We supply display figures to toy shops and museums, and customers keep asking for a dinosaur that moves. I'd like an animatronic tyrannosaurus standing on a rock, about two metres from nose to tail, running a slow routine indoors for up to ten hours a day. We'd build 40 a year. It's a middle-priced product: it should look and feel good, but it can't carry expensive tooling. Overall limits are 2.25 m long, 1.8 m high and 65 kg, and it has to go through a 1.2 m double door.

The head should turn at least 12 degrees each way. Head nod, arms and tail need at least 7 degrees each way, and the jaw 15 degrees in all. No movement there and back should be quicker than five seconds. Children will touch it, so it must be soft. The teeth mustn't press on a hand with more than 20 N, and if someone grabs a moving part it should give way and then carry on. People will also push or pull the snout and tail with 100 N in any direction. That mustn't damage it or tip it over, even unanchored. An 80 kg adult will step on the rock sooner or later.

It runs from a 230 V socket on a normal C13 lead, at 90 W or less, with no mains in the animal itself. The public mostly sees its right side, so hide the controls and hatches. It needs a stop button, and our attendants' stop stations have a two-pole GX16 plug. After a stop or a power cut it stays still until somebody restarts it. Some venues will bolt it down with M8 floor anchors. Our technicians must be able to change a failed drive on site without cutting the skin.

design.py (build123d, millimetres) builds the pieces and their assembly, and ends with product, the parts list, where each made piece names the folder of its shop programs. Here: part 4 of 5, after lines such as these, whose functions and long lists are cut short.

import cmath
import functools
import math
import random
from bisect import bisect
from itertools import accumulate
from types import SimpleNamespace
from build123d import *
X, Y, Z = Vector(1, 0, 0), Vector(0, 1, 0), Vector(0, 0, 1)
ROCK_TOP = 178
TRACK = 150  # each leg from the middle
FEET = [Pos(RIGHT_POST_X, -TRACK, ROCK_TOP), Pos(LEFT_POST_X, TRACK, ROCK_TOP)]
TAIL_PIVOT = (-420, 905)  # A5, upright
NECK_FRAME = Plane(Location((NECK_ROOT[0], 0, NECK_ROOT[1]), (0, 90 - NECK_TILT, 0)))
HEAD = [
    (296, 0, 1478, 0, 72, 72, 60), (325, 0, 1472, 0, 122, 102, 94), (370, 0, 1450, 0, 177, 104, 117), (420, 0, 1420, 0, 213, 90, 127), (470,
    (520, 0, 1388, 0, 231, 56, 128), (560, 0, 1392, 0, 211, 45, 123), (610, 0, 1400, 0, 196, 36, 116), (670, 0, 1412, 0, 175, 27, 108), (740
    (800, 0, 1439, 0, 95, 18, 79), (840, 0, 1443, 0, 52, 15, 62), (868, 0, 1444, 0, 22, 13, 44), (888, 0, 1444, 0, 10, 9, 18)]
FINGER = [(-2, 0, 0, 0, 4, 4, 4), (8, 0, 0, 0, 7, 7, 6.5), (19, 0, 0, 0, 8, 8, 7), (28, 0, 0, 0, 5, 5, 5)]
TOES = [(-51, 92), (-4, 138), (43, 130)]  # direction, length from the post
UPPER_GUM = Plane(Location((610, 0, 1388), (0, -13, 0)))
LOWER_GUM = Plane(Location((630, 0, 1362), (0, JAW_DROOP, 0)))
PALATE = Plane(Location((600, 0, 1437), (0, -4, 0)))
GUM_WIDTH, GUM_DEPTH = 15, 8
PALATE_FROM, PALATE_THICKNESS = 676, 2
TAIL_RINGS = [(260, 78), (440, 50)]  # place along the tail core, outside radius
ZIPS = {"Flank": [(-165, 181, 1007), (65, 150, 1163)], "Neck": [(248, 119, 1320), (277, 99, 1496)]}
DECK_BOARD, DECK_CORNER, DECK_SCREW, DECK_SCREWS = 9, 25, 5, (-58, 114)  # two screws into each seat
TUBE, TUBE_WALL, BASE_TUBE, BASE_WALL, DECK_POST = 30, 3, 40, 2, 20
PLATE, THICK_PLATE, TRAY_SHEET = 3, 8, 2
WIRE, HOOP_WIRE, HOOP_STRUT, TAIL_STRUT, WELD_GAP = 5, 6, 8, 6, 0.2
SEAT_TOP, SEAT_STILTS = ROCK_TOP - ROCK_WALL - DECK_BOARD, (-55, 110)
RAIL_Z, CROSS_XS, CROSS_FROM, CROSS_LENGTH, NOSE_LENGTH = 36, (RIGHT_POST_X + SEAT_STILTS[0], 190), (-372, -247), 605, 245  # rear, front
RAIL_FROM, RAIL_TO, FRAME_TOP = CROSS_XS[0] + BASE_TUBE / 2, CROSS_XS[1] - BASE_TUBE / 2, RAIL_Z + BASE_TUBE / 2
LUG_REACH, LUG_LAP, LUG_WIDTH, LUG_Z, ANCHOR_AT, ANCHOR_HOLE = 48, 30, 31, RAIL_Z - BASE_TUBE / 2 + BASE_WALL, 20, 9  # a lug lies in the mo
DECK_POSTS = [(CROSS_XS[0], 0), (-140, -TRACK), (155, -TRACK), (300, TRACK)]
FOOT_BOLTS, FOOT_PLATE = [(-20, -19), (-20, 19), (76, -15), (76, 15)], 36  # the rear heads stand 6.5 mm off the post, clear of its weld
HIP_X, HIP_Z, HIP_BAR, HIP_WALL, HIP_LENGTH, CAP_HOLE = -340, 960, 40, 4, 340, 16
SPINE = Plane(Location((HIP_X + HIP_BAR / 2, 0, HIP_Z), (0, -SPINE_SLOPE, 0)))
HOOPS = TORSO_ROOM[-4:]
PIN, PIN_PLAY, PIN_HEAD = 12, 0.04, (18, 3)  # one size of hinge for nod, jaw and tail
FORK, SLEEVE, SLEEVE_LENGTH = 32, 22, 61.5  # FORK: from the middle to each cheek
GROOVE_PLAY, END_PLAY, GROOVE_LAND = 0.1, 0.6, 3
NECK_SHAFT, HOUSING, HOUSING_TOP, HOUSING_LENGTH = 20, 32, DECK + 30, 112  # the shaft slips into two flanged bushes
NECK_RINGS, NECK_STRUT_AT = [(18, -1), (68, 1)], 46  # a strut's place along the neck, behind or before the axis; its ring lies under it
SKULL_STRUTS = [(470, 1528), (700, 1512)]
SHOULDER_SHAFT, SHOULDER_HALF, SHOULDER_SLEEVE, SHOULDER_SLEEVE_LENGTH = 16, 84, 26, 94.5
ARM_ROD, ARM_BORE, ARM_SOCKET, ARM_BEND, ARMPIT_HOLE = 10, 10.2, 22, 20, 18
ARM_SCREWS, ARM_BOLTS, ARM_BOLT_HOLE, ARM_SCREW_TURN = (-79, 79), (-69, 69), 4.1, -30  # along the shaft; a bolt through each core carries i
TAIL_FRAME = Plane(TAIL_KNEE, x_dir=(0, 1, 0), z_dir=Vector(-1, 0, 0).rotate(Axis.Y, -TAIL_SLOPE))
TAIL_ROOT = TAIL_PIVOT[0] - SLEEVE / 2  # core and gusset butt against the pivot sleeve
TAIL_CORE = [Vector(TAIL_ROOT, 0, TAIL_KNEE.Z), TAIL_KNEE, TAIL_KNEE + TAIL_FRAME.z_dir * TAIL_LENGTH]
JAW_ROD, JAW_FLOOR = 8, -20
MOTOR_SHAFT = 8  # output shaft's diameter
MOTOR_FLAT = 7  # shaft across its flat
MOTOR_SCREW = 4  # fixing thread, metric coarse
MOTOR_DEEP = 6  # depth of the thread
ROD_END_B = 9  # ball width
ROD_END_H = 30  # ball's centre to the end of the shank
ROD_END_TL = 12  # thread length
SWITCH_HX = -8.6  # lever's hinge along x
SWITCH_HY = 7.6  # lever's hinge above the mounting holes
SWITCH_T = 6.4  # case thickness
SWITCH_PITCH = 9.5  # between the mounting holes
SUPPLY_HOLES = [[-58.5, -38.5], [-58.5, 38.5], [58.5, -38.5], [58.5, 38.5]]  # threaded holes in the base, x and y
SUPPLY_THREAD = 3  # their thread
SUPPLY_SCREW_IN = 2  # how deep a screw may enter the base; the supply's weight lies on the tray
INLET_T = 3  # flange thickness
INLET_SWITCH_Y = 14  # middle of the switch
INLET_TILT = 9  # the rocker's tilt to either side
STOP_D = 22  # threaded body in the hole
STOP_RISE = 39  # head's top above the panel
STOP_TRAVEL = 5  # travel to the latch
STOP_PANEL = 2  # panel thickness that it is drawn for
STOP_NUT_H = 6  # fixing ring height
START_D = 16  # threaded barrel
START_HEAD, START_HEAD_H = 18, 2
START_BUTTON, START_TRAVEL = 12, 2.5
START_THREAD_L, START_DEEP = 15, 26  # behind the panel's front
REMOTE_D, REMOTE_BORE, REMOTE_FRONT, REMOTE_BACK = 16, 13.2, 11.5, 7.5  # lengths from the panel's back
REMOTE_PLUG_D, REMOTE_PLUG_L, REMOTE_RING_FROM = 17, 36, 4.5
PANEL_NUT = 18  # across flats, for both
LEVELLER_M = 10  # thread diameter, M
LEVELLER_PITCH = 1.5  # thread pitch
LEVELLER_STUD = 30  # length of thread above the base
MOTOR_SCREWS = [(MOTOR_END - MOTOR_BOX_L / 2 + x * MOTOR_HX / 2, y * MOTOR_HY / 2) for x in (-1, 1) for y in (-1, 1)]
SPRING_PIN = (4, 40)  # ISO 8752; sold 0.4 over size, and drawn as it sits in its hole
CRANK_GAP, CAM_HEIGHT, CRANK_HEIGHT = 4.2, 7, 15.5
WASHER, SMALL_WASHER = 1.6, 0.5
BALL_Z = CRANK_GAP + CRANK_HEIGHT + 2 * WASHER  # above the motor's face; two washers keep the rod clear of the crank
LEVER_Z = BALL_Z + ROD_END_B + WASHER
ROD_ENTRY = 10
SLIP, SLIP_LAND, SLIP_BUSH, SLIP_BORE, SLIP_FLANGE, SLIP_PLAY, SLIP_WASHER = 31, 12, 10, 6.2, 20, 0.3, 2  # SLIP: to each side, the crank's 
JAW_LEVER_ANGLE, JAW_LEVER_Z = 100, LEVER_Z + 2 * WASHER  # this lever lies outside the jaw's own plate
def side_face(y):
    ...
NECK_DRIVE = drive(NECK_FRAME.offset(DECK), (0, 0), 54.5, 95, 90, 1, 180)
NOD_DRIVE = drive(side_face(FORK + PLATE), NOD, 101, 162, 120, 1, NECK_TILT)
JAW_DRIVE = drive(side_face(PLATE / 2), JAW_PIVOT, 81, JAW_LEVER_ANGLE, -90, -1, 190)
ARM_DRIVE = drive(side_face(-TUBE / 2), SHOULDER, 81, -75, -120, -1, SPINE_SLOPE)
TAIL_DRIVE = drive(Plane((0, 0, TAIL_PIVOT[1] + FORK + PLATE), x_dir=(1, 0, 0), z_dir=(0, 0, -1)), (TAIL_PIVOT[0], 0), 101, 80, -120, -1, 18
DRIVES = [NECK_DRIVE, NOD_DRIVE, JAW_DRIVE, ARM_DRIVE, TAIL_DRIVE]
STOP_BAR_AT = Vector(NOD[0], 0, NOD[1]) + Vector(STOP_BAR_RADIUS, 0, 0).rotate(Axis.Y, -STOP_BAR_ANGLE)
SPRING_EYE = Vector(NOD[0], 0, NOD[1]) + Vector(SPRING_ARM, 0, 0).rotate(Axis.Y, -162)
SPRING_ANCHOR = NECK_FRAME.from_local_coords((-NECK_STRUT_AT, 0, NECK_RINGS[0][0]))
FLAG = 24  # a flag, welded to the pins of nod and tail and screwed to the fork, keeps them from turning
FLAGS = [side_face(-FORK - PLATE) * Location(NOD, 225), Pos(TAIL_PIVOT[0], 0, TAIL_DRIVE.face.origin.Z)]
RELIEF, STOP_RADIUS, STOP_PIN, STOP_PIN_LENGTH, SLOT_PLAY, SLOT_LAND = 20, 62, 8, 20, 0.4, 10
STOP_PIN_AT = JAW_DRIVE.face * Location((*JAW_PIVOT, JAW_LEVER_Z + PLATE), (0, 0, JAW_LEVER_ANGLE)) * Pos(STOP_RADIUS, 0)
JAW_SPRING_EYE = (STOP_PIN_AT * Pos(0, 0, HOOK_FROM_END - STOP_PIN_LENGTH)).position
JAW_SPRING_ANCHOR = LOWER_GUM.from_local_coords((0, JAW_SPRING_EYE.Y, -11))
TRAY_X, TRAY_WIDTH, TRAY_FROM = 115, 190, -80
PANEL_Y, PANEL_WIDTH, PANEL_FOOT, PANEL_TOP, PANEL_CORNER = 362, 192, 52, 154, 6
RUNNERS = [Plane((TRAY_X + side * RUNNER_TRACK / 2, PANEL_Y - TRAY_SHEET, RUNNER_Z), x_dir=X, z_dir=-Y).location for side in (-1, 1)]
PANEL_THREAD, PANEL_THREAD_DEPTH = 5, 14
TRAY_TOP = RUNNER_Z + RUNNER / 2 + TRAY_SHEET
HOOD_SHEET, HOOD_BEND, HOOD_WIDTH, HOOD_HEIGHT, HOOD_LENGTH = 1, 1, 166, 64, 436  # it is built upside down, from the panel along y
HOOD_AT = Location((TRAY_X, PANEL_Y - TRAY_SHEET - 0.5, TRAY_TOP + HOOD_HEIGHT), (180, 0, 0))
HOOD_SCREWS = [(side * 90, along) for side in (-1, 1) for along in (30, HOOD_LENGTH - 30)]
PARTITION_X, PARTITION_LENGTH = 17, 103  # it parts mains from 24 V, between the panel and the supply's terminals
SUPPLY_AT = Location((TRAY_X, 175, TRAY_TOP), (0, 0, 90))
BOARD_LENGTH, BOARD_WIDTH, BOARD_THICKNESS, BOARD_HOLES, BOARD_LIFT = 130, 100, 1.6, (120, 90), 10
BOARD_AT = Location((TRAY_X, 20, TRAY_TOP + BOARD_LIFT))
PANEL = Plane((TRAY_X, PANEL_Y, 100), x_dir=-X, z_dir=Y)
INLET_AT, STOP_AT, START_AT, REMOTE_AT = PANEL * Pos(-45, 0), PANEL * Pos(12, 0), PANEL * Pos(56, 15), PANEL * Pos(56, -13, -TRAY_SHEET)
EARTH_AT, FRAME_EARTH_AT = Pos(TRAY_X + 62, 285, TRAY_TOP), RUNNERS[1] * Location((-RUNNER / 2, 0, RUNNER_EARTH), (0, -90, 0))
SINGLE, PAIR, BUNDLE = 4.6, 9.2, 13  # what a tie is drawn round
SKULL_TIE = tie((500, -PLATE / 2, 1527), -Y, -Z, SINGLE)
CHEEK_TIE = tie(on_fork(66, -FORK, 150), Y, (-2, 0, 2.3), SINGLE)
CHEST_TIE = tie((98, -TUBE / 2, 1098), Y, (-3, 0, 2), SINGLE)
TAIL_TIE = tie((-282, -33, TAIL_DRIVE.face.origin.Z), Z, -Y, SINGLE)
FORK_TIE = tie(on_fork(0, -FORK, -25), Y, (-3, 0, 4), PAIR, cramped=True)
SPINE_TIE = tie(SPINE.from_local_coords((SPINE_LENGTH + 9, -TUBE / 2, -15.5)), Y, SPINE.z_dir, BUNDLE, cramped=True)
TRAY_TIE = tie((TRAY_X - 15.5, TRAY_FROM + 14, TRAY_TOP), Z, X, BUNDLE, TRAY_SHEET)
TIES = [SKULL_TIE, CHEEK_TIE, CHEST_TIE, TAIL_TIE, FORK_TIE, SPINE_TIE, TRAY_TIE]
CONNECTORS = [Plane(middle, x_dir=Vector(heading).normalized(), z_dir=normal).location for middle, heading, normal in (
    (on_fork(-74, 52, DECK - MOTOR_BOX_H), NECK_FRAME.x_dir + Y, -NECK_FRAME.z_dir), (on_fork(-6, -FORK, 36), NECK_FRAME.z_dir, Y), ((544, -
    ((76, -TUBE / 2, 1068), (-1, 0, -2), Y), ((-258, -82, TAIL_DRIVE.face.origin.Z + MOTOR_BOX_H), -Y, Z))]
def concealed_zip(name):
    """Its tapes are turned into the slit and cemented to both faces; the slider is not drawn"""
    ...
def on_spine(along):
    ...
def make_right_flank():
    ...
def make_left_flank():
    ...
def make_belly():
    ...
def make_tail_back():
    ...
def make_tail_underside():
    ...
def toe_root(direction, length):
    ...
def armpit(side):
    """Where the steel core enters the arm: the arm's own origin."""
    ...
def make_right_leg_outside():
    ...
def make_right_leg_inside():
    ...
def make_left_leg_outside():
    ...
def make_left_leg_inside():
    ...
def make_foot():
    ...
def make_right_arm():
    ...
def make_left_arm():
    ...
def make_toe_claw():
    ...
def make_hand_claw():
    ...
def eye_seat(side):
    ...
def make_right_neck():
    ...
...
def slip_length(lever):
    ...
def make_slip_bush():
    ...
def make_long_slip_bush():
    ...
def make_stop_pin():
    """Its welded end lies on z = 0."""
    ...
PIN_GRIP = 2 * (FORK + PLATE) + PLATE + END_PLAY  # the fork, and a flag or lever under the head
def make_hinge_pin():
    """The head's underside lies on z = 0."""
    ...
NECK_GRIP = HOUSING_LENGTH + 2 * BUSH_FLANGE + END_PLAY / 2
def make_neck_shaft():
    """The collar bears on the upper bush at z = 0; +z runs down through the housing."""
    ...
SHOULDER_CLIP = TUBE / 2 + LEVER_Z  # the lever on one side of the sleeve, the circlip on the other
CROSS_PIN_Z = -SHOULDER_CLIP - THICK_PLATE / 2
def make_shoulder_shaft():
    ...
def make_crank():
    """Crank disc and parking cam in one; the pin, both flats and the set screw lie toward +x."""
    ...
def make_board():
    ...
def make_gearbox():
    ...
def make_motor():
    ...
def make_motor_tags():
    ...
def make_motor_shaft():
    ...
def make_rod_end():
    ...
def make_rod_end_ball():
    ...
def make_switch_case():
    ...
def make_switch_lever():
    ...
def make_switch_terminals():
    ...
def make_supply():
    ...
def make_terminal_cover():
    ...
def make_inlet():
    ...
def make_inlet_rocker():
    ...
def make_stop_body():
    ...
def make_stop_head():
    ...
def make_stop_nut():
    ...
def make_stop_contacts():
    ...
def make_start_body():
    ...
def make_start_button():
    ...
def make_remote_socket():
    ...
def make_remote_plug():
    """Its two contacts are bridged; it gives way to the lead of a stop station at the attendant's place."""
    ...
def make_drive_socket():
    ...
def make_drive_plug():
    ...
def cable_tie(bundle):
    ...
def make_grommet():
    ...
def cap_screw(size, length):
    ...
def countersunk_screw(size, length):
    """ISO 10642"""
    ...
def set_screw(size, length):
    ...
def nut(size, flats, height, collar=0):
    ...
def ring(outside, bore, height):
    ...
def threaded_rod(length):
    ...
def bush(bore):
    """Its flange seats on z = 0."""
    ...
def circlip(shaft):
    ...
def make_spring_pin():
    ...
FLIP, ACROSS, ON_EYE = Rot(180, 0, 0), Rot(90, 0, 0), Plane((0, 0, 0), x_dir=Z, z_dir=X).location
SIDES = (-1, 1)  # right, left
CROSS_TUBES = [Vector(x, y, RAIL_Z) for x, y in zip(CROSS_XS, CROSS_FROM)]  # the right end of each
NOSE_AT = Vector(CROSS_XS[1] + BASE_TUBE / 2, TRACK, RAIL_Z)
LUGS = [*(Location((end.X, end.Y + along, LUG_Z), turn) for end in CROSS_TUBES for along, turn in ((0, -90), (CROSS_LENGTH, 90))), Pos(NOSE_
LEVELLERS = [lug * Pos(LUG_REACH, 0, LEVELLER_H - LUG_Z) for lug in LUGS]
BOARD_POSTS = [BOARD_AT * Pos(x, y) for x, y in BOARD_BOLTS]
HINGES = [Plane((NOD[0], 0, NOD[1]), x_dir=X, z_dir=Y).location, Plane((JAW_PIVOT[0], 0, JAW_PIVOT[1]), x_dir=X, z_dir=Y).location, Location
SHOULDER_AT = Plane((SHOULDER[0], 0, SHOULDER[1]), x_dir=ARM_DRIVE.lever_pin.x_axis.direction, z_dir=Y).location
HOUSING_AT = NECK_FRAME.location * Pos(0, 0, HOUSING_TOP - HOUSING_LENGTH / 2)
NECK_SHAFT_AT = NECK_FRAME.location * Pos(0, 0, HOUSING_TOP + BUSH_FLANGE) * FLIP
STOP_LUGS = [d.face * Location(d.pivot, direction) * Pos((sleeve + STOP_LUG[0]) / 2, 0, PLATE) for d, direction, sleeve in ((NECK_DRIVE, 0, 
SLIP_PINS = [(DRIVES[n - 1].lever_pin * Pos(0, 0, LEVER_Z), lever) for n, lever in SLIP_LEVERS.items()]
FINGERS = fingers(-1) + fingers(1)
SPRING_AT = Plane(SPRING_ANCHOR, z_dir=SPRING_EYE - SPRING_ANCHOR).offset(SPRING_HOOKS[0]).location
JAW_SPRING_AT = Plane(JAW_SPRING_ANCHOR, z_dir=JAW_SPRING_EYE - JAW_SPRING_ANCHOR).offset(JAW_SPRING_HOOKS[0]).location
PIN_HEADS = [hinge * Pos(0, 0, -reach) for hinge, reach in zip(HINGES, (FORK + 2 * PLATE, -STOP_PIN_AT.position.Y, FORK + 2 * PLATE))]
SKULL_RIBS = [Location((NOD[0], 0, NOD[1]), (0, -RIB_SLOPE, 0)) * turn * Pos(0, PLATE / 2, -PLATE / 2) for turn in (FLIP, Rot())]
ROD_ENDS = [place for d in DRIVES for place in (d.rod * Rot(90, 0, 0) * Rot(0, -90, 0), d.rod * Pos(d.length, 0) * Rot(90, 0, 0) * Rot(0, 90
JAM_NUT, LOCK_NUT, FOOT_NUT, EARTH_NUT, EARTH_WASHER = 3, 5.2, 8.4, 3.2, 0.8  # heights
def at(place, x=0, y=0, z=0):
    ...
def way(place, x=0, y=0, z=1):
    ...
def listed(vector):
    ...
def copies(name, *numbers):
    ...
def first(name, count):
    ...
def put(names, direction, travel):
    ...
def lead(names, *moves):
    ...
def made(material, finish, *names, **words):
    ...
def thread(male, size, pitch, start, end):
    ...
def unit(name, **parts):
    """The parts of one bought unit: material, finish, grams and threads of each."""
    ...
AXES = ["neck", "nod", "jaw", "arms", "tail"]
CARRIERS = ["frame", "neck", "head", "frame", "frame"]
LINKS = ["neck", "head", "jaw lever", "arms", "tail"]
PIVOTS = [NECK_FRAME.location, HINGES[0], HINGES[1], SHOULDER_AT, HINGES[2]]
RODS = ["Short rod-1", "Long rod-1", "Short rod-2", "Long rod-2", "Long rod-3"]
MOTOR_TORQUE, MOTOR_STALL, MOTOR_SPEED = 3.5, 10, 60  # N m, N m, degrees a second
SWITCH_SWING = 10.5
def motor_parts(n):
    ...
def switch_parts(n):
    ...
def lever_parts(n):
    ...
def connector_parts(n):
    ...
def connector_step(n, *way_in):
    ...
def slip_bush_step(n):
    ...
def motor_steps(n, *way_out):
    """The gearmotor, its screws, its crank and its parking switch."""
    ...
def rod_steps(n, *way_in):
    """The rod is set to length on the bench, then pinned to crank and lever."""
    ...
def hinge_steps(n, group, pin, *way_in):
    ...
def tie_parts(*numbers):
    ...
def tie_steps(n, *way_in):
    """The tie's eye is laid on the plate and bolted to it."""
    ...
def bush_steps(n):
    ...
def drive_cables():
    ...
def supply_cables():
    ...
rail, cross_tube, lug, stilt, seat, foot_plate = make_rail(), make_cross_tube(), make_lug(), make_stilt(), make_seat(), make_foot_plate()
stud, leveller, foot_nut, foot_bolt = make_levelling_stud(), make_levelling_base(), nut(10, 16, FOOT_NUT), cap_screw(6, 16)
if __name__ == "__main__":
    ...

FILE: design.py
    standoff, small_washer, short_screw, board_screw, earth_nut = nut(3, 5.5, BOARD_LIFT), ring(7, 3.2, SMALL_WASHER), cap_screw(3, 4), cap_screw(3, 6), nut(4, 7, EARTH_NUT)
    neck_ring, neck_strut, jaw_plate, pivot_sleeve, hinge_pin = make_neck_ring(), make_neck_strut(), make_jaw_plate(), make_pivot_sleeve(), make_hinge_pin()
    hinge_bush, shoulder_bush, hinge_clip, arm_screw = bush(PIN), bush(SHOULDER_SHAFT), circlip(PIN), set_screw(4, 5)
    neck_bush, arm_bolt, stop_lug, deck_post, deck_screw = bush(NECK_SHAFT), set_screw(4, SHOULDER_SHAFT), make_stop_lug(), make_deck_post(), countersunk_screw(DECK_SCREW, 16)
    short_bush, long_bush, slip_spring, slip_pin = make_slip_bush(), make_long_slip_bush(), make_slip_spring(), cap_screw(6, 45)
    slip_washer, large_washer, drive_socket, drive_plug = ring(SLIP_FLANGE, 10.5, SLIP_WASHER), ring(18, 6.4, WASHER), make_drive_socket(), make_drive_plug()
    gearbox, motor, tags, motor_shaft, motor_screw = make_gearbox(), make_motor(), make_motor_tags(), make_motor_shaft(), countersunk_screw(MOTOR_SCREW, 8)
    crank, crank_screw, crank_pin, washer, rod_end, ball = make_crank(), set_screw(4, 6), cap_screw(6, 20), ring(12, 6.4, WASHER), make_rod_end(), make_rod_end_ball()
    short_rod, long_rod, jam_nut, lock_nut, lever_pin, long_pin = threaded_rod(50), threaded_rod(80), nut(6, 10, JAM_NUT), nut(6, 10, LOCK_NUT, 1.8), cap_screw(6, 25), cap_screw(6, 50)
    switch, switch_lever, terminals, switch_screw = make_switch_case(), make_switch_lever(), make_switch_terminals(), cap_screw(2, 10)
    runner, skull_rib, hip_cap, hip_gusset = make_runner(), make_skull_rib(), make_hip_cap(), make_hip_gusset()
    panel_screw, small_screw, earth_washer = cap_screw(PANEL_THREAD, 12), cap_screw(4, 12), ring(9, 4.3, EARTH_WASHER)
    single_tie, loom_tie, tie_nut, pin_flag, flag_screw = cable_tie(SINGLE), cable_tie(BUNDLE), nut(4, 7, EARTH_NUT, 1.8), make_pin_flag(), cap_screw(4, 12)
    sole, toe_claw, hand_claw, eye = make_foot(), make_toe_claw(), make_hand_claw(), make_eye()
    assembly = Compound(children=[
        *[Location((RAIL_FROM, side * TRACK, RAIL_Z), (0, 90, 0)) * rail for side in SIDES],  # Rail
        *[Location(end, (-90, 0, 0)) * cross_tube for end in CROSS_TUBES],  # Cross tube
        Location(NOSE_AT, (0, 90, 0)) * make_nose_tube(),  # Nose tube-1
        *[place * lug for place in LUGS],  # Lug
        *[place * stud for place in LEVELLERS],  # Leveller stud
        *[place * leveller for place in LEVELLERS],  # Leveller base
        *[place * Pos(LUG_REACH, 0, THICK_PLATE) * foot_nut for place in LUGS],  # Leveller nut
        *[place * Pos(x, 0, FRAME_TOP - ROCK_TOP) * stilt for place in FEET for x in SEAT_STILTS],  # Stilt
        *[place * Pos(0, 0, SEAT_TOP - THICK_PLATE - ROCK_TOP) * seat for place in FEET],  # Seat
        *[Pos(x, y, FRAME_TOP) * deck_post for x, y in DECK_POSTS],  # Deck post
        *[place * runner for place in RUNNERS],  # Runner
        Pos(0, 0, TRAY_TOP - TRAY_SHEET) * make_tray(),  # Tray-1
        PANEL.offset(-TRAY_SHEET).location * make_service_panel(),  # Service panel-1
        Plane((TRAY_X + PARTITION_X + TRAY_SHEET / 2, PANEL_Y - TRAY_SHEET, TRAY_TOP), x_dir=-Y, z_dir=-X).location * make_partition(),  # Partition-1
        HOOD_AT * make_hood(),  # Hood-1
        *[HOOD_AT * Pos(x, y, HOOD_HEIGHT - HOOD_SHEET) * FLIP * short_screw for x, y in HOOD_SCREWS],  # Hood screw
        *[place * Pos(0, 0, -TRAY_SHEET) * FLIP * panel_screw for place in RUNNERS],  # Panel screw
        SUPPLY_AT * make_supply(),  # Supply-1
        SUPPLY_AT * make_terminal_cover(),  # Terminal cover-1
        *[SUPPLY_AT * Pos(x, y, -TRAY_SHEET) * FLIP * small_washer for x, y in SUPPLY_HOLES],  # Supply washer
        *[SUPPLY_AT * Pos(x, y, -TRAY_SHEET - SMALL_WASHER) * FLIP * short_screw for x, y in SUPPLY_HOLES],  # Supply screw
        *[place * Pos(0, 0, -BOARD_LIFT) * standoff for place in BOARD_POSTS],  # Standoff
        *[place * Pos(0, 0, -BOARD_LIFT - TRAY_SHEET) * FLIP * board_screw for place in BOARD_POSTS],  # Standoff screw
        BOARD_AT * make_board(),  # Board-1
        *[place * Pos(0, 0, BOARD_THICKNESS) * board_screw for place in BOARD_POSTS],  # Board screw
        INLET_AT * make_inlet(),  # Mains inlet-1
        INLET_AT * make_inlet_rocker(),  # Mains switch-1
        STOP_AT * make_stop_body(),  # Stop body-1
        STOP_AT * make_stop_head(),  # Stop button-1
        STOP_AT * make_stop_nut(),  # Stop nut-1
        STOP_AT * make_stop_contacts(),  # Stop contacts-1
        START_AT * make_start_body(),  # Start body-1
        START_AT * make_start_button(),  # Start button-1
        START_AT * Pos(0, 0, -TRAY_SHEET) * FLIP * nut(START_D, PANEL_NUT, 3),  # Start nut-1
        REMOTE_AT * make_remote_socket(),  # Remote socket-1
        REMOTE_AT * Pos(0, 0, TRAY_SHEET) * nut(REMOTE_D, PANEL_NUT, 2),  # Remote nut-1
        REMOTE_AT * make_remote_plug(),  # Remote plug-1
        *[place * drive_socket for place in CONNECTORS],  # Drive socket
        *[place * drive_plug for place in CONNECTORS],  # Drive plug
        *[place * small_screw for place in (EARTH_AT * Pos(0, 0, -TRAY_SHEET) * FLIP, FRAME_EARTH_AT * Pos(0, 0, EARTH_WASHER))],  # Earth stud
        *[EARTH_AT * Pos(0, 0, z) * earth_nut for z in (0, EARTH_NUT + EARTH_WASHER)],  # Earth nut
        *[place * earth_washer for place in (EARTH_AT * Pos(0, 0, EARTH_NUT), FRAME_EARTH_AT)],  # Earth washer
        *[one.loop * ON_EYE * single_tie for one in (SKULL_TIE, CHEEK_TIE, CHEST_TIE, TAIL_TIE)],  # Cable tie
        FORK_TIE.loop * ON_EYE * cable_tie(PAIR),  # Pair tie-1
        *[one.loop * ON_EYE * loom_tie for one in (SPINE_TIE, TRAY_TIE)],  # Loom tie
        *[one.head * small_screw for one in TIES],  # Tie screw
        *[one.nut * tie_nut for one in TIES],  # Tie nut
        Location((HIP_X + HIP_BAR / 2, TAIL_CABLE_Y, HIP_Z), (0, 90, 0)) * make_grommet(),  # Grommet-1
        Pos(0, 0, SEAT_TOP) * make_rock_deck(),  # Rock deck-1
        *[place * deck_screw for place in deck_screws()],  # Deck screw
        make_rock(),  # Rock-1
        *[place * Pos(0, 0, SEAT_TOP - ROCK_TOP) * foot_plate for place in FEET],  # Foot plate
        *[place * Pos(x, y, SEAT_TOP + THICK_PLATE - ROCK_TOP) * foot_bolt for place in FEET for x, y in FOOT_BOLTS],  # Foot bolt
        make_right_post(),  # Right post-1
        make_left_post(),  # Left post-1
        Plane((HIP_X, HIP_LENGTH / 2, HIP_Z), x_dir=X, z_dir=-Y).location * make_hip_bar(),  # Hip bar-1
        *[Plane((HIP_X, side * HIP_LENGTH / 2, HIP_Z), x_dir=X, z_dir=-side * Y).location * hip_cap for side in (-1, 1)],  # Hip cap
        Plane(SPINE.origin, x_dir=-SPINE.z_dir, z_dir=SPINE.x_dir).location * make_spine(),  # Spine-1
        *[side_face(y).location * hip_gusset for y in (-TUBE / 2, TUBE / 2 + PLATE)],  # Hip gusset
        on_spine(HOOPS[0][0]).location * make_hip_hoop(),  # Hip hoop-1
        on_spine(HOOPS[1][0]).location * make_belly_hoop(),  # Belly hoop-1
        on_spine(HOOPS[2][0]).location * make_rib_hoop(),  # Rib hoop-1
        on_spine(HOOPS[3][0]).location * make_chest_hoop(),  # Chest hoop-1
        on_spine(HOOPS[0][0]).location * Pos(0, 0, STRUT_Z) * ACROSS * make_hip_strut(),  # Hip strut-1
        on_spine(HOOPS[1][0]).location * Pos(0, 0, STRUT_Z) * ACROSS * make_belly_strut(),  # Belly strut-1
        on_spine(HOOPS[2][0]).location * Pos(0, 0, STRUT_Z) * ACROSS * make_rib_strut(),  # Rib strut-1
        on_spine(HOOPS[3][0]).location * Pos(0, 0, STRUT_Z) * ACROSS * make_chest_strut(),  # Chest strut-1
        SPINE.location * make_back_stringer(),  # Back stringer-1
        SPINE.location * make_belly_stringer(),  # Belly stringer-1
        ARM_DRIVE.face.location * make_chest_plate(),  # Chest plate-1
        side_face(TUBE / 2 + PLATE).location * make_chest_gusset(),  # Chest gusset-1
        SHOULDER_AT * make_shoulder_sleeve(),  # Shoulder sleeve-1
        NECK_DRIVE.face.location * make_deck(),  # Deck-1
        HOUSING_AT * make_neck_housing(),  # Neck housing-1
        *[place * stop_lug for place in STOP_LUGS],  # Stop lug
        TAIL_DRIVE.face.location * make_tail_deck(),  # Tail deck-1
        TAIL_DRIVE.face.location * Pos(HIP_X, 0, PLATE) * make_tail_spacer(),  # Tail spacer-1
        TAIL_DRIVE.face.location * Pos(0, 0, PLATE + 2 * FORK) * make_tail_cheek(),  # Tail cheek-1
        *[HOUSING_AT * turn * Pos(0, 0, HOUSING_LENGTH / 2) * neck_bush for turn in (Rot(), FLIP)],  # Neck bush
        NECK_SHAFT_AT * make_neck_shaft(),  # Neck shaft-1
        NECK_SHAFT_AT * Pos(0, 0, NECK_GRIP + GROOVE_PLAY / 2) * circlip(NECK_SHAFT),  # Neck circlip-1
        NECK_DRIVE.face.location * Pos(0, 0, LEVER_Z) * make_fork_base(),  # Fork base-1
        side_face(-FORK).location * make_right_cheek(),  # Right cheek-1
        NOD_DRIVE.face.location * make_left_cheek(),  # Left cheek-1
        Pos(STOP_BAR_AT) * ACROSS * make_stop_bar(),  # Stop bar-1
        *[NECK_FRAME.location * Pos(0, 0, along - WIRE) * neck_ring for along, _ in NECK_RINGS],  # Neck ring
        *[Pos(x, 0, z) * ACROSS * neck_strut for x, z, *_ in NECK_STRUTS + SKULL_STRUTS],  # Cross strut
        JAW_DRIVE.face.location * make_skull_plate(),  # Skull plate-1
        *[place * skull_rib for place in SKULL_RIBS],  # Skull rib
        make_mouth_guard(),  # Mouth guard-1
        SPRING_AT * make_balance_spring(),  # Balance spring-1
        *[side_face(y).location * jaw_plate for y in (-FORK, FORK + PLATE)],  # Jaw plate
        LOWER_GUM.location * Pos(0, 0, JAW_FLOOR + JAW_ROD / 2) * make_jaw_frame(),  # Jaw frame-1
        Pos(JAW_SPRING_ANCHOR.X, 0, JAW_SPRING_ANCHOR.Z) * ACROSS * make_jaw_strut(),  # Jaw strut-1
        JAW_DRIVE.face.offset(JAW_LEVER_Z).location * make_jaw_lever(),  # Jaw lever-1
        STOP_PIN_AT * FLIP * make_stop_pin(),  # Stop pin-1
        JAW_SPRING_AT * make_jaw_spring(),  # Jaw spring-1
        TAIL_DRIVE.face.location * Pos(0, 0, LEVER_Z) * make_tail_plate(),  # Tail plate-1
        Plane((TAIL_ROOT, -PLATE / 2, TAIL_PIVOT[1] + PLATE / 2), x_dir=-X, z_dir=Y).location * make_tail_gusset(),  # Tail gusset-1
        make_tail_core(),  # Tail core-1
        TAIL_FRAME.location * Pos(0, 0, TAIL_RINGS[0][0]) * make_large_tail_ring(),  # Large tail ring-1
        TAIL_FRAME.location * Pos(0, 0, TAIL_RINGS[1][0]) * make_small_tail_ring(),  # Small tail ring-1
        TAIL_FRAME.location * Location((0, TAIL_STRUT_OFF, TAIL_RINGS[0][0]), (0, 90, 0)) * make_long_tail_strut(),  # Long tail strut-1
        TAIL_FRAME.location * Location((0, TAIL_STRUT_OFF, TAIL_RINGS[1][0]), (0, 90, 0)) * make_short_tail_strut(),  # Short tail strut-1
        *[place * pivot_sleeve for place in HINGES],  # Pivot sleeve
        *[place * turn * Pos(0, 0, SLEEVE_LENGTH / 2) * hinge_bush for place in HINGES for turn in (FLIP, Rot())],  # Hinge bush
        *[place * hinge_pin for place in PIN_HEADS],  # Hinge pin
        *[place * Pos(0, 0, PIN_GRIP + GROOVE_PLAY / 2) * hinge_clip for place in PIN_HEADS],  # Hinge circlip
        *[place * pin_flag for place in FLAGS],  # Pin flag
        *[place * Pos(FLAG, 0, PLATE) * flag_screw for place in FLAGS],  # Flag screw
        *[place * Pos(FLAG, 0, -PLATE) * FLIP * tie_nut for place in FLAGS],  # Flag nut
        *[SHOULDER_AT * turn * Pos(0, 0, SHOULDER_SLEEVE_LENGTH / 2) * shoulder_bush for turn in (FLIP, Rot())],  # Shoulder bush
        SHOULDER_AT * make_shoulder_shaft(),  # Shoulder shaft-1
        SHOULDER_AT * Pos(0, 0, SHOULDER_CLIP + GROOVE_PLAY / 2) * circlip(SHOULDER_SHAFT),  # Shoulder circlip-1
        SHOULDER_AT * Pos(0, 0, -SHOULDER_CLIP - THICK_PLATE) * make_arm_lever(),  # Arm lever-1
        SHOULDER_AT * Pos(0, -SPRING_PIN[1] / 2, CROSS_PIN_Z) * ACROSS * make_spring_pin(),  # Spring pin-1
        *[on_shoulder(along, ARM_ROD / 2 + 5) * arm_screw for along in ARM_SCREWS],  # Arm screw
        *[on_shoulder(along, SHOULDER_SHAFT / 2) * arm_bolt for along in ARM_BOLTS],  # Arm bolt
        make_right_arm_core(),  # Right arm core-1
        make_left_arm_core(),  # Left arm core-1
        make_right_finger_wire(),  # Right finger wire-1
        make_left_finger_wire(),  # Left finger wire-1
        *[d.motor * gearbox for d in DRIVES],  # Gearbox
        *[d.motor * motor for d in DRIVES],  # Motor
        *[d.motor * tags for d in DRIVES],  # Motor tags
        *[d.crank * motor_shaft for d in DRIVES],  # Motor shaft
        *[d.motor * Pos(x, y, PLATE) * motor_screw for d in DRIVES for x, y in MOTOR_SCREWS],  # Motor screw
        *[d.crank * Pos(0, 0, CRANK_GAP) * crank for d in DRIVES],  # Crank
        *[d.crank * Location((MOTOR_FLAT - MOTOR_SHAFT / 2 + 6, 0, CRANK_GAP + CAM_HEIGHT / 2), (0, 90, 0)) * crank_screw for d in DRIVES],  # Crank screw
        *[d.crank_pin * Pos(0, 0, BALL_Z + ROD_END_B) * crank_pin for d in DRIVES],  # Crank pin
        *[place * washer for place in (*(d.crank_pin * Pos(0, 0, BALL_Z - WASHER) for d in DRIVES), JAW_DRIVE.lever_pin * Pos(0, 0, LEVER_Z - WASHER))],  # Washer
        *[place * washer for place in (*(d.crank_pin * Pos(0, 0, BALL_Z - 2 * WASHER) for d in DRIVES), *(JAW_DRIVE.lever_pin * Pos(0, 0, LEVER_Z + z) for z in (0, WASHER)))],  # Spacer washer
        *[place * rod_end for place in ROD_ENDS],  # Rod end
        *[place * ball for place in ROD_ENDS],  # Rod end ball
        *[place * Pos(0, 0, -ROD_END_H - JAM_NUT) * jam_nut for place in ROD_ENDS],  # Jam nut
        *[ROD_ENDS[2 * n] * Pos(0, 0, ROD_ENTRY - ROD_END_H) * short_rod for n in (0, 2)],  # Short rod
        *[ROD_ENDS[2 * n] * Pos(0, 0, ROD_ENTRY - ROD_END_H) * long_rod for n in (1, 3, 4)],  # Long rod
        JAW_DRIVE.lever_pin * Pos(0, 0, JAW_LEVER_Z + PLATE) * lever_pin,  # Lever pin-1
        *[place * short_bush for place, lever in SLIP_PINS if lever == PLATE],  # Slip bush
        *[place * long_bush for place, lever in SLIP_PINS if lever == THICK_PLATE],  # Long slip bush
        *[place * Pos(0, 0, lever) * slip_washer for place, lever in SLIP_PINS],  # Slip washer
        *[place * Pos(0, 0, lever + SLIP_WASHER) * slip_spring for place, lever in SLIP_PINS],  # Slip spring
        *[place * Pos(0, 0, slip_length(lever)) * large_washer for place, lever in SLIP_PINS],  # Large washer
        *[place * Pos(0, 0, slip_length(lever) + WASHER) * slip_pin for place, lever in SLIP_PINS if lever == PLATE],  # Slip pin
        *[place * Pos(0, 0, slip_length(lever) + WASHER) * long_pin for place, lever in SLIP_PINS if lever == THICK_PLATE],  # Long lever pin
        *[d.lever_pin * Pos(0, 0, BALL_Z) * FLIP * lock_nut for d in DRIVES],  # Lock nut
        *[d.switch * switch for d in DRIVES],  # Switch
        *[d.switch * switch_lever for d in DRIVES],  # Switch lever
        *[d.switch * terminals for d in DRIVES],  # Switch terminals
        *[d.switch * Pos(side * SWITCH_PITCH / 2, 0) * FLIP * switch_screw for d in DRIVES for side in SIDES],  # Switch screw
        make_right_flank(),  # Right flank-1
        make_left_flank(),  # Left flank-1
        make_belly(),  # Belly-1
        make_tail_back(),  # Tail back-1
        make_tail_underside(),  # Tail underside-1
        make_right_leg_outside(),  # Right leg outside-1
        make_right_leg_inside(),  # Right leg inside-1
        make_left_leg_outside(),  # Left leg outside-1
        make_left_leg_inside(),  # Left leg inside-1
        *[place * sole for place in FEET],  # Foot
        *[place * toe_root(*toe) * toe_claw for place in FEET for toe in TOES],  # Toe claw
        armpit(-1) * make_right_arm(),  # Right arm-1
        armpit(1) * make_left_arm(),  # Left arm-1
        *[finger * Pos(FINGER[-1][0], 0, 0) * hand_claw for finger in FINGERS],  # Hand claw
        make_right_neck(),  # Right neck-1
        make_left_neck(),  # Left neck-1
        make_throat(),  # Throat-1
        make_right_skull(),  # Right skull-1
        make_left_skull(),  # Left skull-1
        *[eye_seat(side).location * eye for side in SIDES],  # Eye
        PALATE.location * Pos(0, 0, -PALATE_THICKNESS) * make_palate(),  # Palate-1
        UPPER_GUM.location * FLIP * make_right_upper_teeth(),  # Right upper teeth-1
        UPPER_GUM.location * FLIP * make_left_upper_teeth(),  # Left upper teeth-1
        make_jaw(),  # Jaw-1
        LOWER_GUM.location * make_tongue(),  # Tongue-1
        LOWER_GUM.location * Pos(0, 0, -GUM_DEPTH) * make_lower_teeth(),  # Lower teeth-1
        make_mouth_lining(),  # Mouth lining-1
        make_throat_gusset(),  # Throat gusset-1
        concealed_zip("Flank"),  # Flank zip-1

        concealed_zip("Neck"),  # Neck zip-1
        concealed_zip("Skull"),  # Skull zip-1
    ])

    STEEL, STRONG_STEEL, FRAME_PAINT, HIDE, CREAM = "mild steel S235", "structural steel S355", "black paint", "#7a4434 fabric", "#bfa58a fabric"
    HAND, PUSHED = 100, [("Skull plate-1", (770, 0, 1480)), ("Tail core-1", TAIL_CORE[-1])]  # newtons from a visitor, at the ends of the skeleton
    HOOP_NAMES = ["Hip", "Belly", "Rib", "Chest"]
    ALONG, ABOVE, UP_NECK, BEFORE_NECK = SPINE.x_dir, SPINE.z_dir, NECK_FRAME.z_dir, NECK_FRAME.x_dir
    tapped = lambda size, pitch, holes, depth: [thread(False, size, pitch, (x, y, 0), (x, y, depth)) for x, y, *_ in holes]
    welds = lambda name, *others: [[name, other, "weld"] for other in others]
    glued = lambda name, *others: [[name, other, "glue"] for other in others]
    pressed = lambda name, *others: [[name, other, "press"] for other in others]

    product = {
        "name": "Animatronic tyrannosaurus",
        "yearly": 40,
        "pieces": {
            **made(STEEL, FRAME_PAINT, "Rail", "Cross tube", "Nose tube", "Stilt", "Deck post", "Runner", "Tray", "Service panel", "Partition", "Right post", "Left post",
                   "Back stringer", "Belly stringer", "Shoulder sleeve", "Neck housing", "Tail spacer", "Mouth guard",
                   "Neck shaft", "Neck ring", "Cross strut", "Jaw strut", "Large tail ring", "Small tail ring", "Long tail strut", "Short tail strut", "Pivot sleeve"),
            **made(STRONG_STEEL, FRAME_PAINT, "Lug", "Seat", "Foot plate", "Hip bar", "Hip cap", "Hip gusset", "Spine", "Chest plate", "Chest gusset", "Deck", "Tail deck", "Tail cheek", "Fork base", "Right cheek", "Left cheek",
                   *(f"{name} {kind}" for name in HOOP_NAMES for kind in ("hoop", "strut")), "Stop lug", "Stop bar", "Skull plate", "Skull rib", "Jaw plate", "Jaw frame", "Tail plate", "Tail gusset", "Tail core"),
            **made(STEEL, "zinc steel", "Hinge pin", "Stop pin", "Shoulder shaft", "Crank"),
            **made(STRONG_STEEL, "zinc steel", "Arm lever", "Jaw lever", "Pin flag"),
            **made("alloy steel 42CrMo4", "zinc steel", "Right arm core", "Left arm core", "Right finger wire", "Left finger wire"),
            **made("brass C360", "brass", "Slip bush", "Long slip bush"),
            **made("aluminium 5052-H32", "aluminium", "Hood"),
            **made("spring steel", "zinc steel", "Balance spring", "Jaw spring", "Slip spring"),
            **made("FR4", "green plastic", "Board"),
            **made("ABS V0", "#989ca2 plastic", "Rock"),
            **made("plywood", "plywood", "Rock deck"),
            **made("foam", HIDE, "Right flank", "Left flank", "Tail back", "Right leg outside", "Right leg inside", "Left leg outside", "Left leg inside", "Foot",
                   "Right arm", "Left arm", "Right neck", "Left neck", "Right skull", "Left skull"),
            **made("foam", CREAM, "Belly", "Tail underside", "Throat", "Jaw"),
            **made("foam", "#c9a5a5 fabric", "Tongue"),
            **made("felt", "#c08c80 fabric", "Palate"),
            **made("fabric", "#c08c80 fabric", "Mouth lining"),
            **made("fabric", CREAM, "Throat gusset"),
            **made("PA12", "#e8dca8 plastic", "Right upper teeth", "Left upper teeth", "Lower teeth"),
            **made("PA12", "#a8a0a2 plastic", "Toe claw"),
            **made("PA12", "#e4dfd0 plastic", "Hand claw"),
            **unit("oval acrylic taxidermy eye 60 x 44, flat back", Eye=("acrylic", "#24140f plastic", 30)),
            **unit("worm gear motor 24 V 10 rpm, 3.5 N m, 58 x 40, shaft 8 mm", Gearbox=("zinc alloy", "zinc alloy", 230, *tapped(MOTOR_SCREW, 0.7, MOTOR_SCREWS, -MOTOR_DEEP)),
                   Motor=("nickel steel", "nickel", 160), Motor_tags=("brass", "brass", 0.22), Motor_shaft=("steel", "steel", 18.7)),
            **unit("female rod end M6, right-hand, bore 6, 6.8 kN", Rod_end=("zinc steel", "zinc steel", 19.6, thread(False, 6, 1, (0, 0, -ROD_END_H), (0, 0, ROD_END_TL - ROD_END_H))),
                   Rod_end_ball=("bearing steel", "chrome", 5.4)),
            **unit("subminiature microswitch with lever, roller, 20 x 10, 5 A, solder", Switch=("pbt", "black plastic", 1.3), Switch_lever=("stainless steel 301", "stainless steel", 0.25),
                   Switch_terminals=("brass", "silver-plated", 0.28)),
            **unit("enclosed power supply 24 V 150 W, 6.5 A, 159 x 97 x 30", Supply=("aluminium", "aluminium", 480, *tapped(SUPPLY_THREAD, 0.5, SUPPLY_HOLES, SUPPLY_SCREW_IN)), Terminal_cover=("pc", "clear", 2)),
            **unit("IEC appliance inlet with switch and fuse, C14, 10 A, snap-in, 2 mm", Mains_inlet=("pa6", "black plastic", 27), Mains_switch=("pc", "red plastic", 1.5)),
            **unit("emergency stop button 22 mm, 40 mm head, twist release, 2 NC", Stop_body=("pa6", "black plastic", 14, thread(True, STOP_D, 1.5, (0, 0, -13), (0, 0, -0.5))), Stop_button=("pa6", "red plastic", 14),
                   Stop_nut=("pa6", "grey plastic", 4, thread(False, STOP_D, 1.5, (0, 0, -STOP_PANEL - STOP_NUT_H), (0, 0, -STOP_PANEL))), Stop_contacts=("pa6", "grey plastic", 28)),
            **unit("push button 16 mm, flat, momentary, 1 NO, 24 V 3 A", Start_body=("stainless steel 304", "stainless steel", 12, thread(True, START_D, 1, (0, 0, -START_THREAD_L), (0, 0, 0))),
                   Start_button=("stainless steel 304", "stainless steel", 2), Start_nut=("brass", "nickel", 2, *tapped(START_D, 1, [(0, 0)], 3))),
            **unit("round panel socket GX16, 2 poles, 7 A", Remote_socket=("zinc alloy", "nickel", 9, thread(True, REMOTE_D, 1, (0, 0, 0), (0, 0, REMOTE_FRONT))),
                   Remote_nut=("brass", "nickel", 1.3, *tapped(REMOTE_D, 1, [(0, 0)], 2))),
            **unit("round plug GX16, 2 poles, 7 A, bridged", Remote_plug=("zinc alloy", "nickel", 16, thread(False, REMOTE_D, 1, (0, 0, REMOTE_RING_FROM), (0, 0, REMOTE_FRONT)))),
            **unit("wire-to-wire connector, 4 poles, 3 mm pitch, 5 A, keyed and latched", Drive_socket=("pa66", "black plastic", 1), Drive_plug=("pa66", "black plastic", 1.1)),
            **{f"{name} zip": {"bought": f"concealed nylon zip {length} mm, closed ends, with a slider that takes a seal", "material": "fabric", "finish": HIDE, "grams": length / 40, "flexible": True}
               for name, length in (("Flank", 280), ("Neck", 180), ("Skull", 280))},
            **unit("levelling foot, fixed base M10 x 30, base 40, 150 kg", Leveller_stud=("zinc steel", "zinc steel", 22, thread(True, LEVELLER_M, LEVELLER_PITCH, (0, 0, 0), (0, 0, LEVELLER_STUD))),
                   Leveller_base=("pa6", "black plastic", 6.6)),
            **unit("brass board spacer M3 x 10, hexagon 5.5, tapped through", Standoff=("brass", "brass", 1.76, *tapped(3, 0.5, [(0, 0)], BOARD_LIFT))),
            **{name: {"bought": f"nylon tie with an M4 screw eye, strap 3.6 x 150, 180 N, closed round {bundle} mm", "material": "pa66", "finish": "natural white nylon", "grams": 0.81}
               for name, bundle in (("Cable tie", SINGLE), ("Pair tie", PAIR), ("Loom tie", BUNDLE))},
            "Grommet": {"bought": "rubber grommet for a 12 mm hole, 12 x 8, 4 mm panel", "material": "rubber", "finish": "black rubber", "grams": 0.9, "flexible": True},
            **unit("flanged plain bush 12 x 14 x 12, flange 20, plastic", Hinge_bush=("acetal (POM)", "grey plastic", 0.94)),
            **unit("flanged plain bush 16 x 18 x 12, flange 24, plastic", Shoulder_bush=("acetal (POM)", "grey plastic", 1.22)),
            **unit("flanged plain bush 20 x 22 x 12, flange 28, plastic", Neck_bush=("acetal (POM)", "grey plastic", 1.5)),
            **unit("brass washer DIN 125 M10, 10.5 x 20 x 2", Slip_washer=("brass", "brass", 3.9)),
            **unit("large washer ISO 7093 M6, 6.4 x 18 x 1.6", Large_washer=("zinc steel", "zinc steel", 2.8)),
            **unit("shaft circlip DIN 471 12 x 1, groove 11.5 x 1.1", Hinge_circlip=("spring steel", "blackened steel", 0.5)),
            **unit("shaft circlip DIN 471 16 x 1, groove 15.2 x 1.1", Shoulder_circlip=("spring steel", "blackened steel", 0.76)),
            **unit("shaft circlip DIN 471 20 x 1.2, groove 19 x 1.3", Neck_circlip=("spring steel", "blackened steel", 1.3)),
            **unit("slotted spring pin ISO 8752 4 x 40, heavy duty, 11.24 kN", Spring_pin=("spring steel", "blackened steel", 2.36)),
            **{name: {"bought": size} for name, size in {
                "Deck screw": "ISO10642 M5x16", "Hood screw": "ISO4762 M3x4", "Leveller nut": "ISO4032 M10", "Supply screw": "ISO4762 M3x4", "Supply washer": "ISO7089 M3",
                "Standoff screw": "ISO4762 M3x6", "Board screw": "ISO4762 M3x6", "Earth stud": "ISO4762 M4x12", "Earth nut": "ISO4032 M4",
                "Earth washer": "ISO7089 M4", "Foot bolt": "ISO4762 M6x16", "Arm screw": "ISO4026 M4x5", "Panel screw": "ISO4762 M5x12", "Tie screw": "ISO4762 M4x12", "Tie nut": "ISO10511 M4",
                "Flag screw": "ISO4762 M4x12", "Flag nut": "ISO10511 M4", "Arm bolt": "ISO4026 M4x16", "Slip pin": "ISO4762 M6x45",
                "Motor screw": "ISO10642 M4x8", "Crank screw": "ISO4026 M4x6", "Crank pin": "ISO4762 M6x20", "Washer": "ISO7089 M6", "Spacer washer": "ISO7089 M6", "Jam nut": "ISO4035 M6", "Short rod": "ROD M6x50",
                "Long rod": "ROD M6x80", "Lever pin": "ISO4762 M6x25", "Long lever pin": "ISO4762 M6x50", "Lock nut": "ISO7040 M6", "Switch screw": "ISO4762 M2x10"}.items()},
        },
        "bodies": {
            "frame": ["Rail-1"],
            "neck": ["Neck shaft-1", "Neck circlip-1", "Fork base-1", "Right cheek-1", "Left cheek-1", "Stop bar-1", *first("Neck ring", 2), *first("Cross strut", 2),
                     "Hinge pin-1", "Hinge circlip-1", "Pin flag-1", "Flag screw-1", "Flag nut-1", *lever_parts(1), *motor_parts(2), *switch_parts(2), *tie_parts(2, 5),
                     *connector_parts(2), "Right neck-1", "Left neck-1", "Neck zip-1", "Throat-1", "Throat gusset-1"],
            "head": ["Skull plate-1", *first("Skull rib", 2), *tie_parts(1), *copies("Cross strut", 3, 4), *first("Pivot sleeve", 2), *first("Hinge bush", 4), *lever_parts(2), *motor_parts(3), *switch_parts(3),
                     *connector_parts(3), "Mouth guard-1", "Right skull-1", "Left skull-1", "Skull zip-1", *first("Eye", 2), "Palate-1", "Mouth lining-1", "Right upper teeth-1", "Left upper teeth-1"],
            "jaw lever": ["Jaw lever-1", "Hinge pin-2", "Stop pin-1", "Hinge circlip-2", *lever_parts(3)],
            "jaw": [*first("Jaw plate", 2), "Jaw frame-1", "Jaw strut-1",
                    "Jaw-1", "Tongue-1", "Lower teeth-1"],
            "arms": ["Shoulder shaft-1", "Shoulder circlip-1", "Arm lever-1", "Spring pin-1", *first("Arm screw", 2), *first("Arm bolt", 2), "Right arm core-1", "Left arm core-1", *lever_parts(4),
                     "Right finger wire-1", "Left finger wire-1", "Right arm-1", "Left arm-1", *first("Hand claw", 4)],
            "tail": ["Tail plate-1", "Tail gusset-1", "Pivot sleeve-3", *copies("Hinge bush", 5, 6), "Tail core-1", "Large tail ring-1", "Small tail ring-1", "Long tail strut-1", "Short tail strut-1", *lever_parts(5),
                     "Tail back-1", "Tail underside-1"],
            **{f"{axis} crank": [f"Motor shaft-{n}", f"Crank-{n}", f"Crank screw-{n}", f"Crank pin-{n}", f"Spacer washer-{n}", f"Washer-{n}", f"Rod end ball-{2 * n - 1}"] for n, axis in enumerate(AXES, 1)},
            **{f"{axis} rod": [RODS[n - 1], *copies("Rod end", 2 * n - 1, 2 * n), *copies("Jam nut", 2 * n - 1, 2 * n)] for n, axis in enumerate(AXES, 1)},
            **{f"{axis} switch": [f"Switch lever-{n}"] for n, axis in enumerate(AXES, 1)},
            "stop button": ["Stop button-1"],
            "start button": ["Start button-1"],
            "mains switch": ["Mains switch-1"],
        },
        # Crank pins, set screws, motor, switch and foot screws go in with threadlocker, and the earth screws on toothed washers
        "joins": [
            *welds("Rail-1", *first("Cross tube", 2), "Stilt-2", "Runner-1", *copies("Deck post", 2, 3)), *welds("Rail-2", *first("Cross tube", 2), *copies("Stilt", 3, 4), "Runner-1"),
            *welds("Cross tube-1", *copies("Lug", 1, 2), "Stilt-1", "Deck post-1"), *welds("Cross tube-2", *copies("Lug", 3, 4), "Runner-2", "Nose tube-1"), *welds("Nose tube-1", "Lug-5", "Deck post-4"),
            *welds("Seat-1", *copies("Stilt", 1, 2)), *welds("Seat-2", *copies("Stilt", 3, 4)), *welds("Partition-1", "Tray-1", "Service panel-1"),
            *welds("Stop lug-1", "Deck-1", "Neck housing-1"), *welds("Stop lug-2", "Chest plate-1", "Shoulder sleeve-1"), *welds("Stop bar-1", "Right cheek-1", "Left cheek-1"),
            *welds("Right arm core-1", "Right finger wire-1"), *welds("Left arm core-1", "Left finger wire-1"),
            *welds("Right post-1", "Foot plate-1", "Hip bar-1"), *welds("Left post-1", "Foot plate-2", "Hip bar-1"), *welds("Hip bar-1", "Spine-1", "Tail deck-1"),
            *welds("Tray-1", "Service panel-1"), *welds("Pin flag-1", "Hinge pin-1"), *welds("Pin flag-2", "Hinge pin-3"),
            *welds("Tail spacer-1", "Tail deck-1", "Tail cheek-1"), *welds("Deck-1", "Neck housing-1"),
            *welds("Hip bar-1", *first("Hip cap", 2)), *welds("Hip gusset-1", "Hip bar-1", "Spine-1"), *welds("Hip gusset-2", "Hip bar-1", "Spine-1"),
            *(join for name in ("Chest plate-1", "Chest gusset-1") for join in welds(name, "Spine-1", "Shoulder sleeve-1", "Neck housing-1", "Deck-1")),
            *(join for name in HOOP_NAMES for join in welds(f"{name} hoop-1", f"{name} strut-1", "Back stringer-1", "Belly stringer-1") + welds("Spine-1", f"{name} strut-1")),
            *welds("Fork base-1", "Neck shaft-1", "Right cheek-1", "Left cheek-1"), *(join for n in (1, 2) for join in welds(f"Cross strut-{n}", "Right cheek-1", "Left cheek-1", f"Neck ring-{n}")),
            *welds("Skull plate-1", *first("Pivot sleeve", 2), *copies("Cross strut", 3, 4), *first("Skull rib", 2), "Mouth guard-1"), *welds("Pivot sleeve-1", *first("Skull rib", 2)),
            *welds("Jaw frame-1", *first("Jaw plate", 2)), *welds("Jaw strut-1", *first("Jaw plate", 2)), *welds("Jaw lever-1", "Hinge pin-2", "Stop pin-1"), *welds("Pivot sleeve-3", "Tail core-1", "Tail gusset-1"),
            *welds("Tail plate-1", "Pivot sleeve-3", "Tail core-1", "Tail gusset-1"), *welds("Long tail strut-1", "Tail core-1", "Large tail ring-1"), *welds("Short tail strut-1", "Tail core-1", "Small tail ring-1"),
            *(join for n in (1, 2, 3) for join in pressed(f"Pivot sleeve-{n}", *copies("Hinge bush", 2 * n - 1, 2 * n))), *pressed("Shoulder sleeve-1", *first("Shoulder bush", 2)),
            *pressed("Neck housing-1", *first("Neck bush", 2)), *pressed("Spring pin-1", "Arm lever-1", "Shoulder shaft-1"),
            *glued("Rock-1", "Rock deck-1"), ["Mains inlet-1", "Service panel-1", "snap"],
            *([f"Drive socket-{n}", base, "glue"] for n, base in enumerate(("Gearbox-1", "Right cheek-1", "Skull plate-1", "Chest plate-1", "Gearbox-5"), 1)),
            *([f"Hinge circlip-{n}", f"Hinge pin-{n}", "snap"] for n in (1, 2, 3)),
            ["Shoulder circlip-1", "Shoulder shaft-1", "snap"], ["Neck circlip-1", "Neck shaft-1", "snap"],  # circlips are opened with pliers
            *glued("Right flank-1", "Left flank-1", "Rib hoop-1", "Right leg outside-1"), *glued("Left flank-1", "Rib hoop-1", "Left leg outside-1"), *glued("Belly-1", "Right flank-1", "Left flank-1"),
            *glued("Right leg inside-1", "Right leg outside-1", "Right post-1"), *glued("Left leg inside-1", "Left leg outside-1", "Left post-1"), *glued("Rock-1", *first("Foot", 2)),
            *glued("Foot-1", *copies("Toe claw", 1, 2, 3)), *glued("Foot-2", *copies("Toe claw", 4, 5, 6)), *glued("Tail back-1", "Tail underside-1", "Tail core-1"),
            *([f"{name} arm-1", f"{name} {steel}-1", "overmould"] for name in ("Right", "Left") for steel in ("arm core", "finger wire")),
            *glued("Right finger wire-1", *copies("Hand claw", 1, 2)), *glued("Left finger wire-1", *copies("Hand claw", 3, 4)),
            *glued("Right neck-1", "Left neck-1", "Throat-1", *first("Neck ring", 2)), *glued("Left neck-1", "Throat-1", *first("Neck ring", 2)),
            *glued("Right skull-1", "Left skull-1", "Skull plate-1", "Skull zip-1"), *glued("Left skull-1", "Skull plate-1", "Palate-1", "Skull zip-1"), *([f"{name} zip-1", f"Left {name.lower()}-1", "glue"] for name in ZIPS),
            *glued("Mouth lining-1", "Right skull-1", "Left skull-1", "Tongue-1"), *glued("Throat gusset-1", "Throat-1", "Jaw-1"),
            *glued("Right skull-1", "Eye-1", "Palate-1", "Right upper teeth-1"), *glued("Left skull-1", "Eye-2", "Left upper teeth-1"),
            *glued("Jaw-1", "Jaw frame-1", "Tongue-1", "Lower teeth-1"),
        ],
        "joints": [
            *({"name": axis, "type": "hinge", "on": carrier, "moves": link, "at": listed(at(pivot)), "axis": listed(way(pivot)), "range": [-d.swing, d.swing]}
              for axis, carrier, link, pivot, d in zip(AXES, CARRIERS, LINKS, PIVOTS, DRIVES)),
            *({"name": f"{axis} crank", "type": "hinge", "on": carrier, "moves": f"{axis} crank", "at": listed(at(d.crank)), "axis": listed(way(d.crank))} for axis, carrier, d in zip(AXES, CARRIERS, DRIVES)),
            *({"name": f"{axis} rod", "type": "hinge", "on": f"{axis} crank", "moves": f"{axis} rod", "at": listed(at(d.rod)), "axis": listed(way(d.rod))} for axis, d in zip(AXES, DRIVES)),
            *({"name": f"{axis} switch", "type": "hinge", "on": carrier, "moves": f"{axis} switch", "at": listed(at(d.switch, SWITCH_HX, SWITCH_HY, SWITCH_T / 2)), "axis": listed(-way(d.switch)),
               "range": [0, SWITCH_SWING]} for axis, carrier, d in zip(AXES, CARRIERS, DRIVES)),
            {"name": "jaw relief", "type": "hinge", "on": "jaw lever", "moves": "jaw", "at": listed(at(HINGES[1])), "axis": listed(way(HINGES[1])), "range": [0, RELIEF], "after": {"jaw crank": 90}},
            {"name": "stop button", "type": "slide", "on": "frame", "moves": "stop button", "at": listed(at(STOP_AT, z=STOP_RISE)), "axis": listed(-way(STOP_AT)), "range": [0, STOP_TRAVEL],
             "holds_by": ["Stop body-1", "Stop button-1"]},
            {"name": "start button", "type": "slide", "on": "frame", "moves": "start button", "at": listed(at(START_AT, z=START_HEAD_H)), "axis": listed(-way(START_AT)), "range": [0, START_TRAVEL],
             "holds_by": ["Start body-1", "Start button-1"]},
            {"name": "mains switch", "type": "hinge", "on": "frame", "moves": "mains switch", "at": listed(at(INLET_AT, 0, INLET_SWITCH_Y, INLET_T - 1)), "axis": listed(way(INLET_AT, 0, 1, 0)),
             "range": [0, 2 * INLET_TILT], "holds_by": ["Mains inlet-1", "Mains switch-1"]},
        ],
        "stops": [{"joint": "jaw relief", "at": end, "between": ["Stop pin-1", "Jaw plate-1"]} for end in (0, RELIEF)],
        "loops": [{"between": [f"{axis} rod", link], "at": listed(at(d.rod, d.length)), "axis": listed(way(d.rod))} for axis, link, d in zip(AXES, LINKS, DRIVES)],
        "followers": [{"joint": f"{axis} switch", "between": [f"Switch lever-{n}", f"Crank-{n}"], "toward": -1} for n, axis in enumerate(AXES, 1)],
        "springs": [{"copy": "Balance spring-1", "from": ["neck", listed(SPRING_ANCHOR)], "to": ["head", listed(SPRING_EYE)]},
                    {"copy": "Jaw spring-1", "from": ["jaw", listed(JAW_SPRING_ANCHOR)], "to": ["jaw lever", listed(JAW_SPRING_EYE)]}],
        "slings": [["Mouth lining-1", "head", "jaw"], ["Throat gusset-1", "neck", "jaw"]],
        "drives": [{"joint": f"{axis} crank", "by": [f"Gearbox-{n}", f"Motor shaft-{n}"], "rated": MOTOR_TORQUE, "peak": MOTOR_STALL, "speed": MOTOR_SPEED, "brake": False} for n, axis in enumerate(AXES, 1)],
        "tools": [{"on": "Skull plate-1", "at": [HEAD[-1][0], 0, HEAD[-1][2]], "payload_kg": 0}],
        # Mains, 230 V: the inlet with its T3.15 A fuse and two-pole switch, then the supply, all behind the partition in the closed drawer. The earth goes to its own stud
        # on the tray, and from there to the supply and to a screw in the frame. Nothing outside the drawer carries more than 24 V.
        # 24 V, 6.5 A: from the supply to J1 of the board. From J2 it runs through the stop button's contact and the socket for the attendant's stop station, and
        # through a relay that holds itself, to the five motors. A stop or a power cut drops the relay, and only the start button on J8 picks it up again.
        # 5 V, 20 mA: from the board's regulator, for the controller and its pull-ups on the parking switches.
        # J3 to J7 (neck, nod, jaw, arms, tail): one four-core cable each, to a plug at the drive. Two cores carry the motor (0.6 A, 2.5 A stalled) through a resettable
        # fuse that holds 0.75 A and trips at 1.5 A, and a low-side MOSFET with a freewheel diode; two read the parking switch. A crank that hasn't passed its switch
        # in 10 s is shut off. The motors start one after another. The worm gears hold every pose, so there are no brakes.
        # The loom is drawn through posts and spine on the bench, and its sockets are crimped on there.
        # The plug housings at the board, push-on and ring terminals, and the braided sleeve in posts and spine are not drawn
        "cables": supply_cables() + drive_cables(),
        "order": [
            {"put": ["Rail-1"]}, put("Cross tube-1", -X, 40), put("Cross tube-2", X, 40), put("Rail-2", Z, 60), put("Nose tube-1", X, 40),
            *(put(f"Lug-{n}", way(place, 1, 0, 0), 40) for n, place in enumerate(LUGS, 1)), put(first("Stilt", 4), Z, 40), put(first("Seat", 2), Z, 40), put(first("Deck post", 4), Z, 40), put(first("Runner", 2), Z, 40),
            *(put([f"Leveller stud-{n}", f"Leveller base-{n}"], -Z, 35) for n in range(1, 6)), put(first("Leveller nut", 5), Z, 25),
            put("Earth washer-2", -X, 10), put("Earth stud-2", -X, 15), put("Rock deck-1", Z, 40), put(first("Deck screw", 4), Z, 25), put("Rock-1", Z, 260),
            {"group": "skeleton", "steps": [
                {"put": ["Hip bar-1"]}, put("Hip cap-1", -Y, 15), put("Hip cap-2", Y, 15), put(["Right post-1", "Left post-1"], -Z, 40), put(first("Foot plate", 2), -Z, 30), put("Spine-1", X, 40), put(first("Hip gusset", 2), Z, 90), put("Tail deck-1", -Z, 40), put("Tail spacer-1", -Z, 40),
                put("Tail cheek-1", -Z, 40), *(step for name in HOOP_NAMES for step in (put(f"{name} strut-1", ABOVE, 40), put(f"{name} hoop-1", ALONG, 400))),
                lead("Back stringer-1", ABOVE * -45, ALONG * 420), lead("Belly stringer-1", ABOVE * 90, ALONG * 420), lead("Chest plate-1", -Y * 10, ALONG * 220), lead("Chest gusset-1", Y * 10, ALONG * 220),
                put("Shoulder sleeve-1", -Y, 200), put("Deck-1", UP_NECK, 80), put("Neck housing-1", UP_NECK, 120), put("Stop lug-1", UP_NECK, 40), put("Stop lug-2", -Y, 40)]},
            put("@skeleton", Z, 100), lead(first("Foot bolt", 8)[::2], Z * 25, -Y * 60), lead(first("Foot bolt", 8)[1::2], Z * 25, Y * 60),
            put("Neck bush-1", UP_NECK, 30), put("Neck bush-2", -UP_NECK, 20), put("Shoulder bush-1", -Y, 20), put("Shoulder bush-2", Y, 20),
            put("Grommet-1", X, 15), *tie_steps(4, Z * 40), *tie_steps(3, -ABOVE * 90), *tie_steps(6, ALONG * 12, -ABOVE * 160),
            *motor_steps(5, X * 100, ALONG * 600), *motor_steps(4, Y * 50, ALONG * 400), *motor_steps(1, Y * 200), connector_step(1, Y * 60), connector_step(4, -ABOVE * 90), connector_step(5, Z * 30),
            {"group": "shoulder", "steps": [{"put": ["Shoulder shaft-1"]}, put("Arm lever-1", -Y, 45), put("Spring pin-1", way(SHOULDER_AT, 0, -1, 0), 45), slip_bush_step(4)]},
            put("@shoulder", -Y, 260), put("Shoulder circlip-1", Y, 45), *rod_steps(4, -ABOVE * 50),
            {"group": "fork", "steps": [{"put": ["Fork base-1"]}, put("Neck shaft-1", -UP_NECK, 20), put(["Right cheek-1", "Left cheek-1"], UP_NECK, 30), put("Cross strut-2", -Y, 160),
                                        put("Neck ring-2", -UP_NECK, 260), put("Cross strut-1", -Y, 160), put("Neck ring-1", -UP_NECK, 210), put("Stop bar-1", -Y, 80),
                                        *tie_steps(2, BEFORE_NECK * 70), *tie_steps(5, BEFORE_NECK * 70), connector_step(2, BEFORE_NECK * 70), slip_bush_step(1)]},
            put("@fork", UP_NECK, 160), put("Neck circlip-1", -UP_NECK, 12), *rod_steps(1, Y * 60), *motor_steps(2, UP_NECK * 200),
            {"group": "head", "steps": [
                {"put": ["Skull plate-1"]}, put([*first("Pivot sleeve", 2), *copies("Cross strut", 3, 4)], Y, 80), put("Skull rib-1", -Y, 40), put("Skull rib-2", Y, 40), put("Mouth guard-1", PALATE.x_dir, 60),
                *bush_steps(1), *bush_steps(2), *tie_steps(1, -Y * 30), *motor_steps(3, Y * 70), connector_step(3, -Y * 30), slip_bush_step(2),
                {"group": "jaw", "steps": [{"put": ["Jaw frame-1"]}, put(first("Jaw plate", 2), Z, 40), put("Jaw strut-1", Z, 40)]},
                {"group": "jaw lever", "steps": [{"put": ["Jaw lever-1"]}, put(["Hinge pin-2", "Stop pin-1"], -Y, 85)]},
                *hinge_steps(2, "jaw", "@jaw lever", X * -25, -Z * 150), put("Jaw spring-1", Vector(-2, 0, -2.4).normalized(), 15), *rod_steps(3, Z * 90)]},
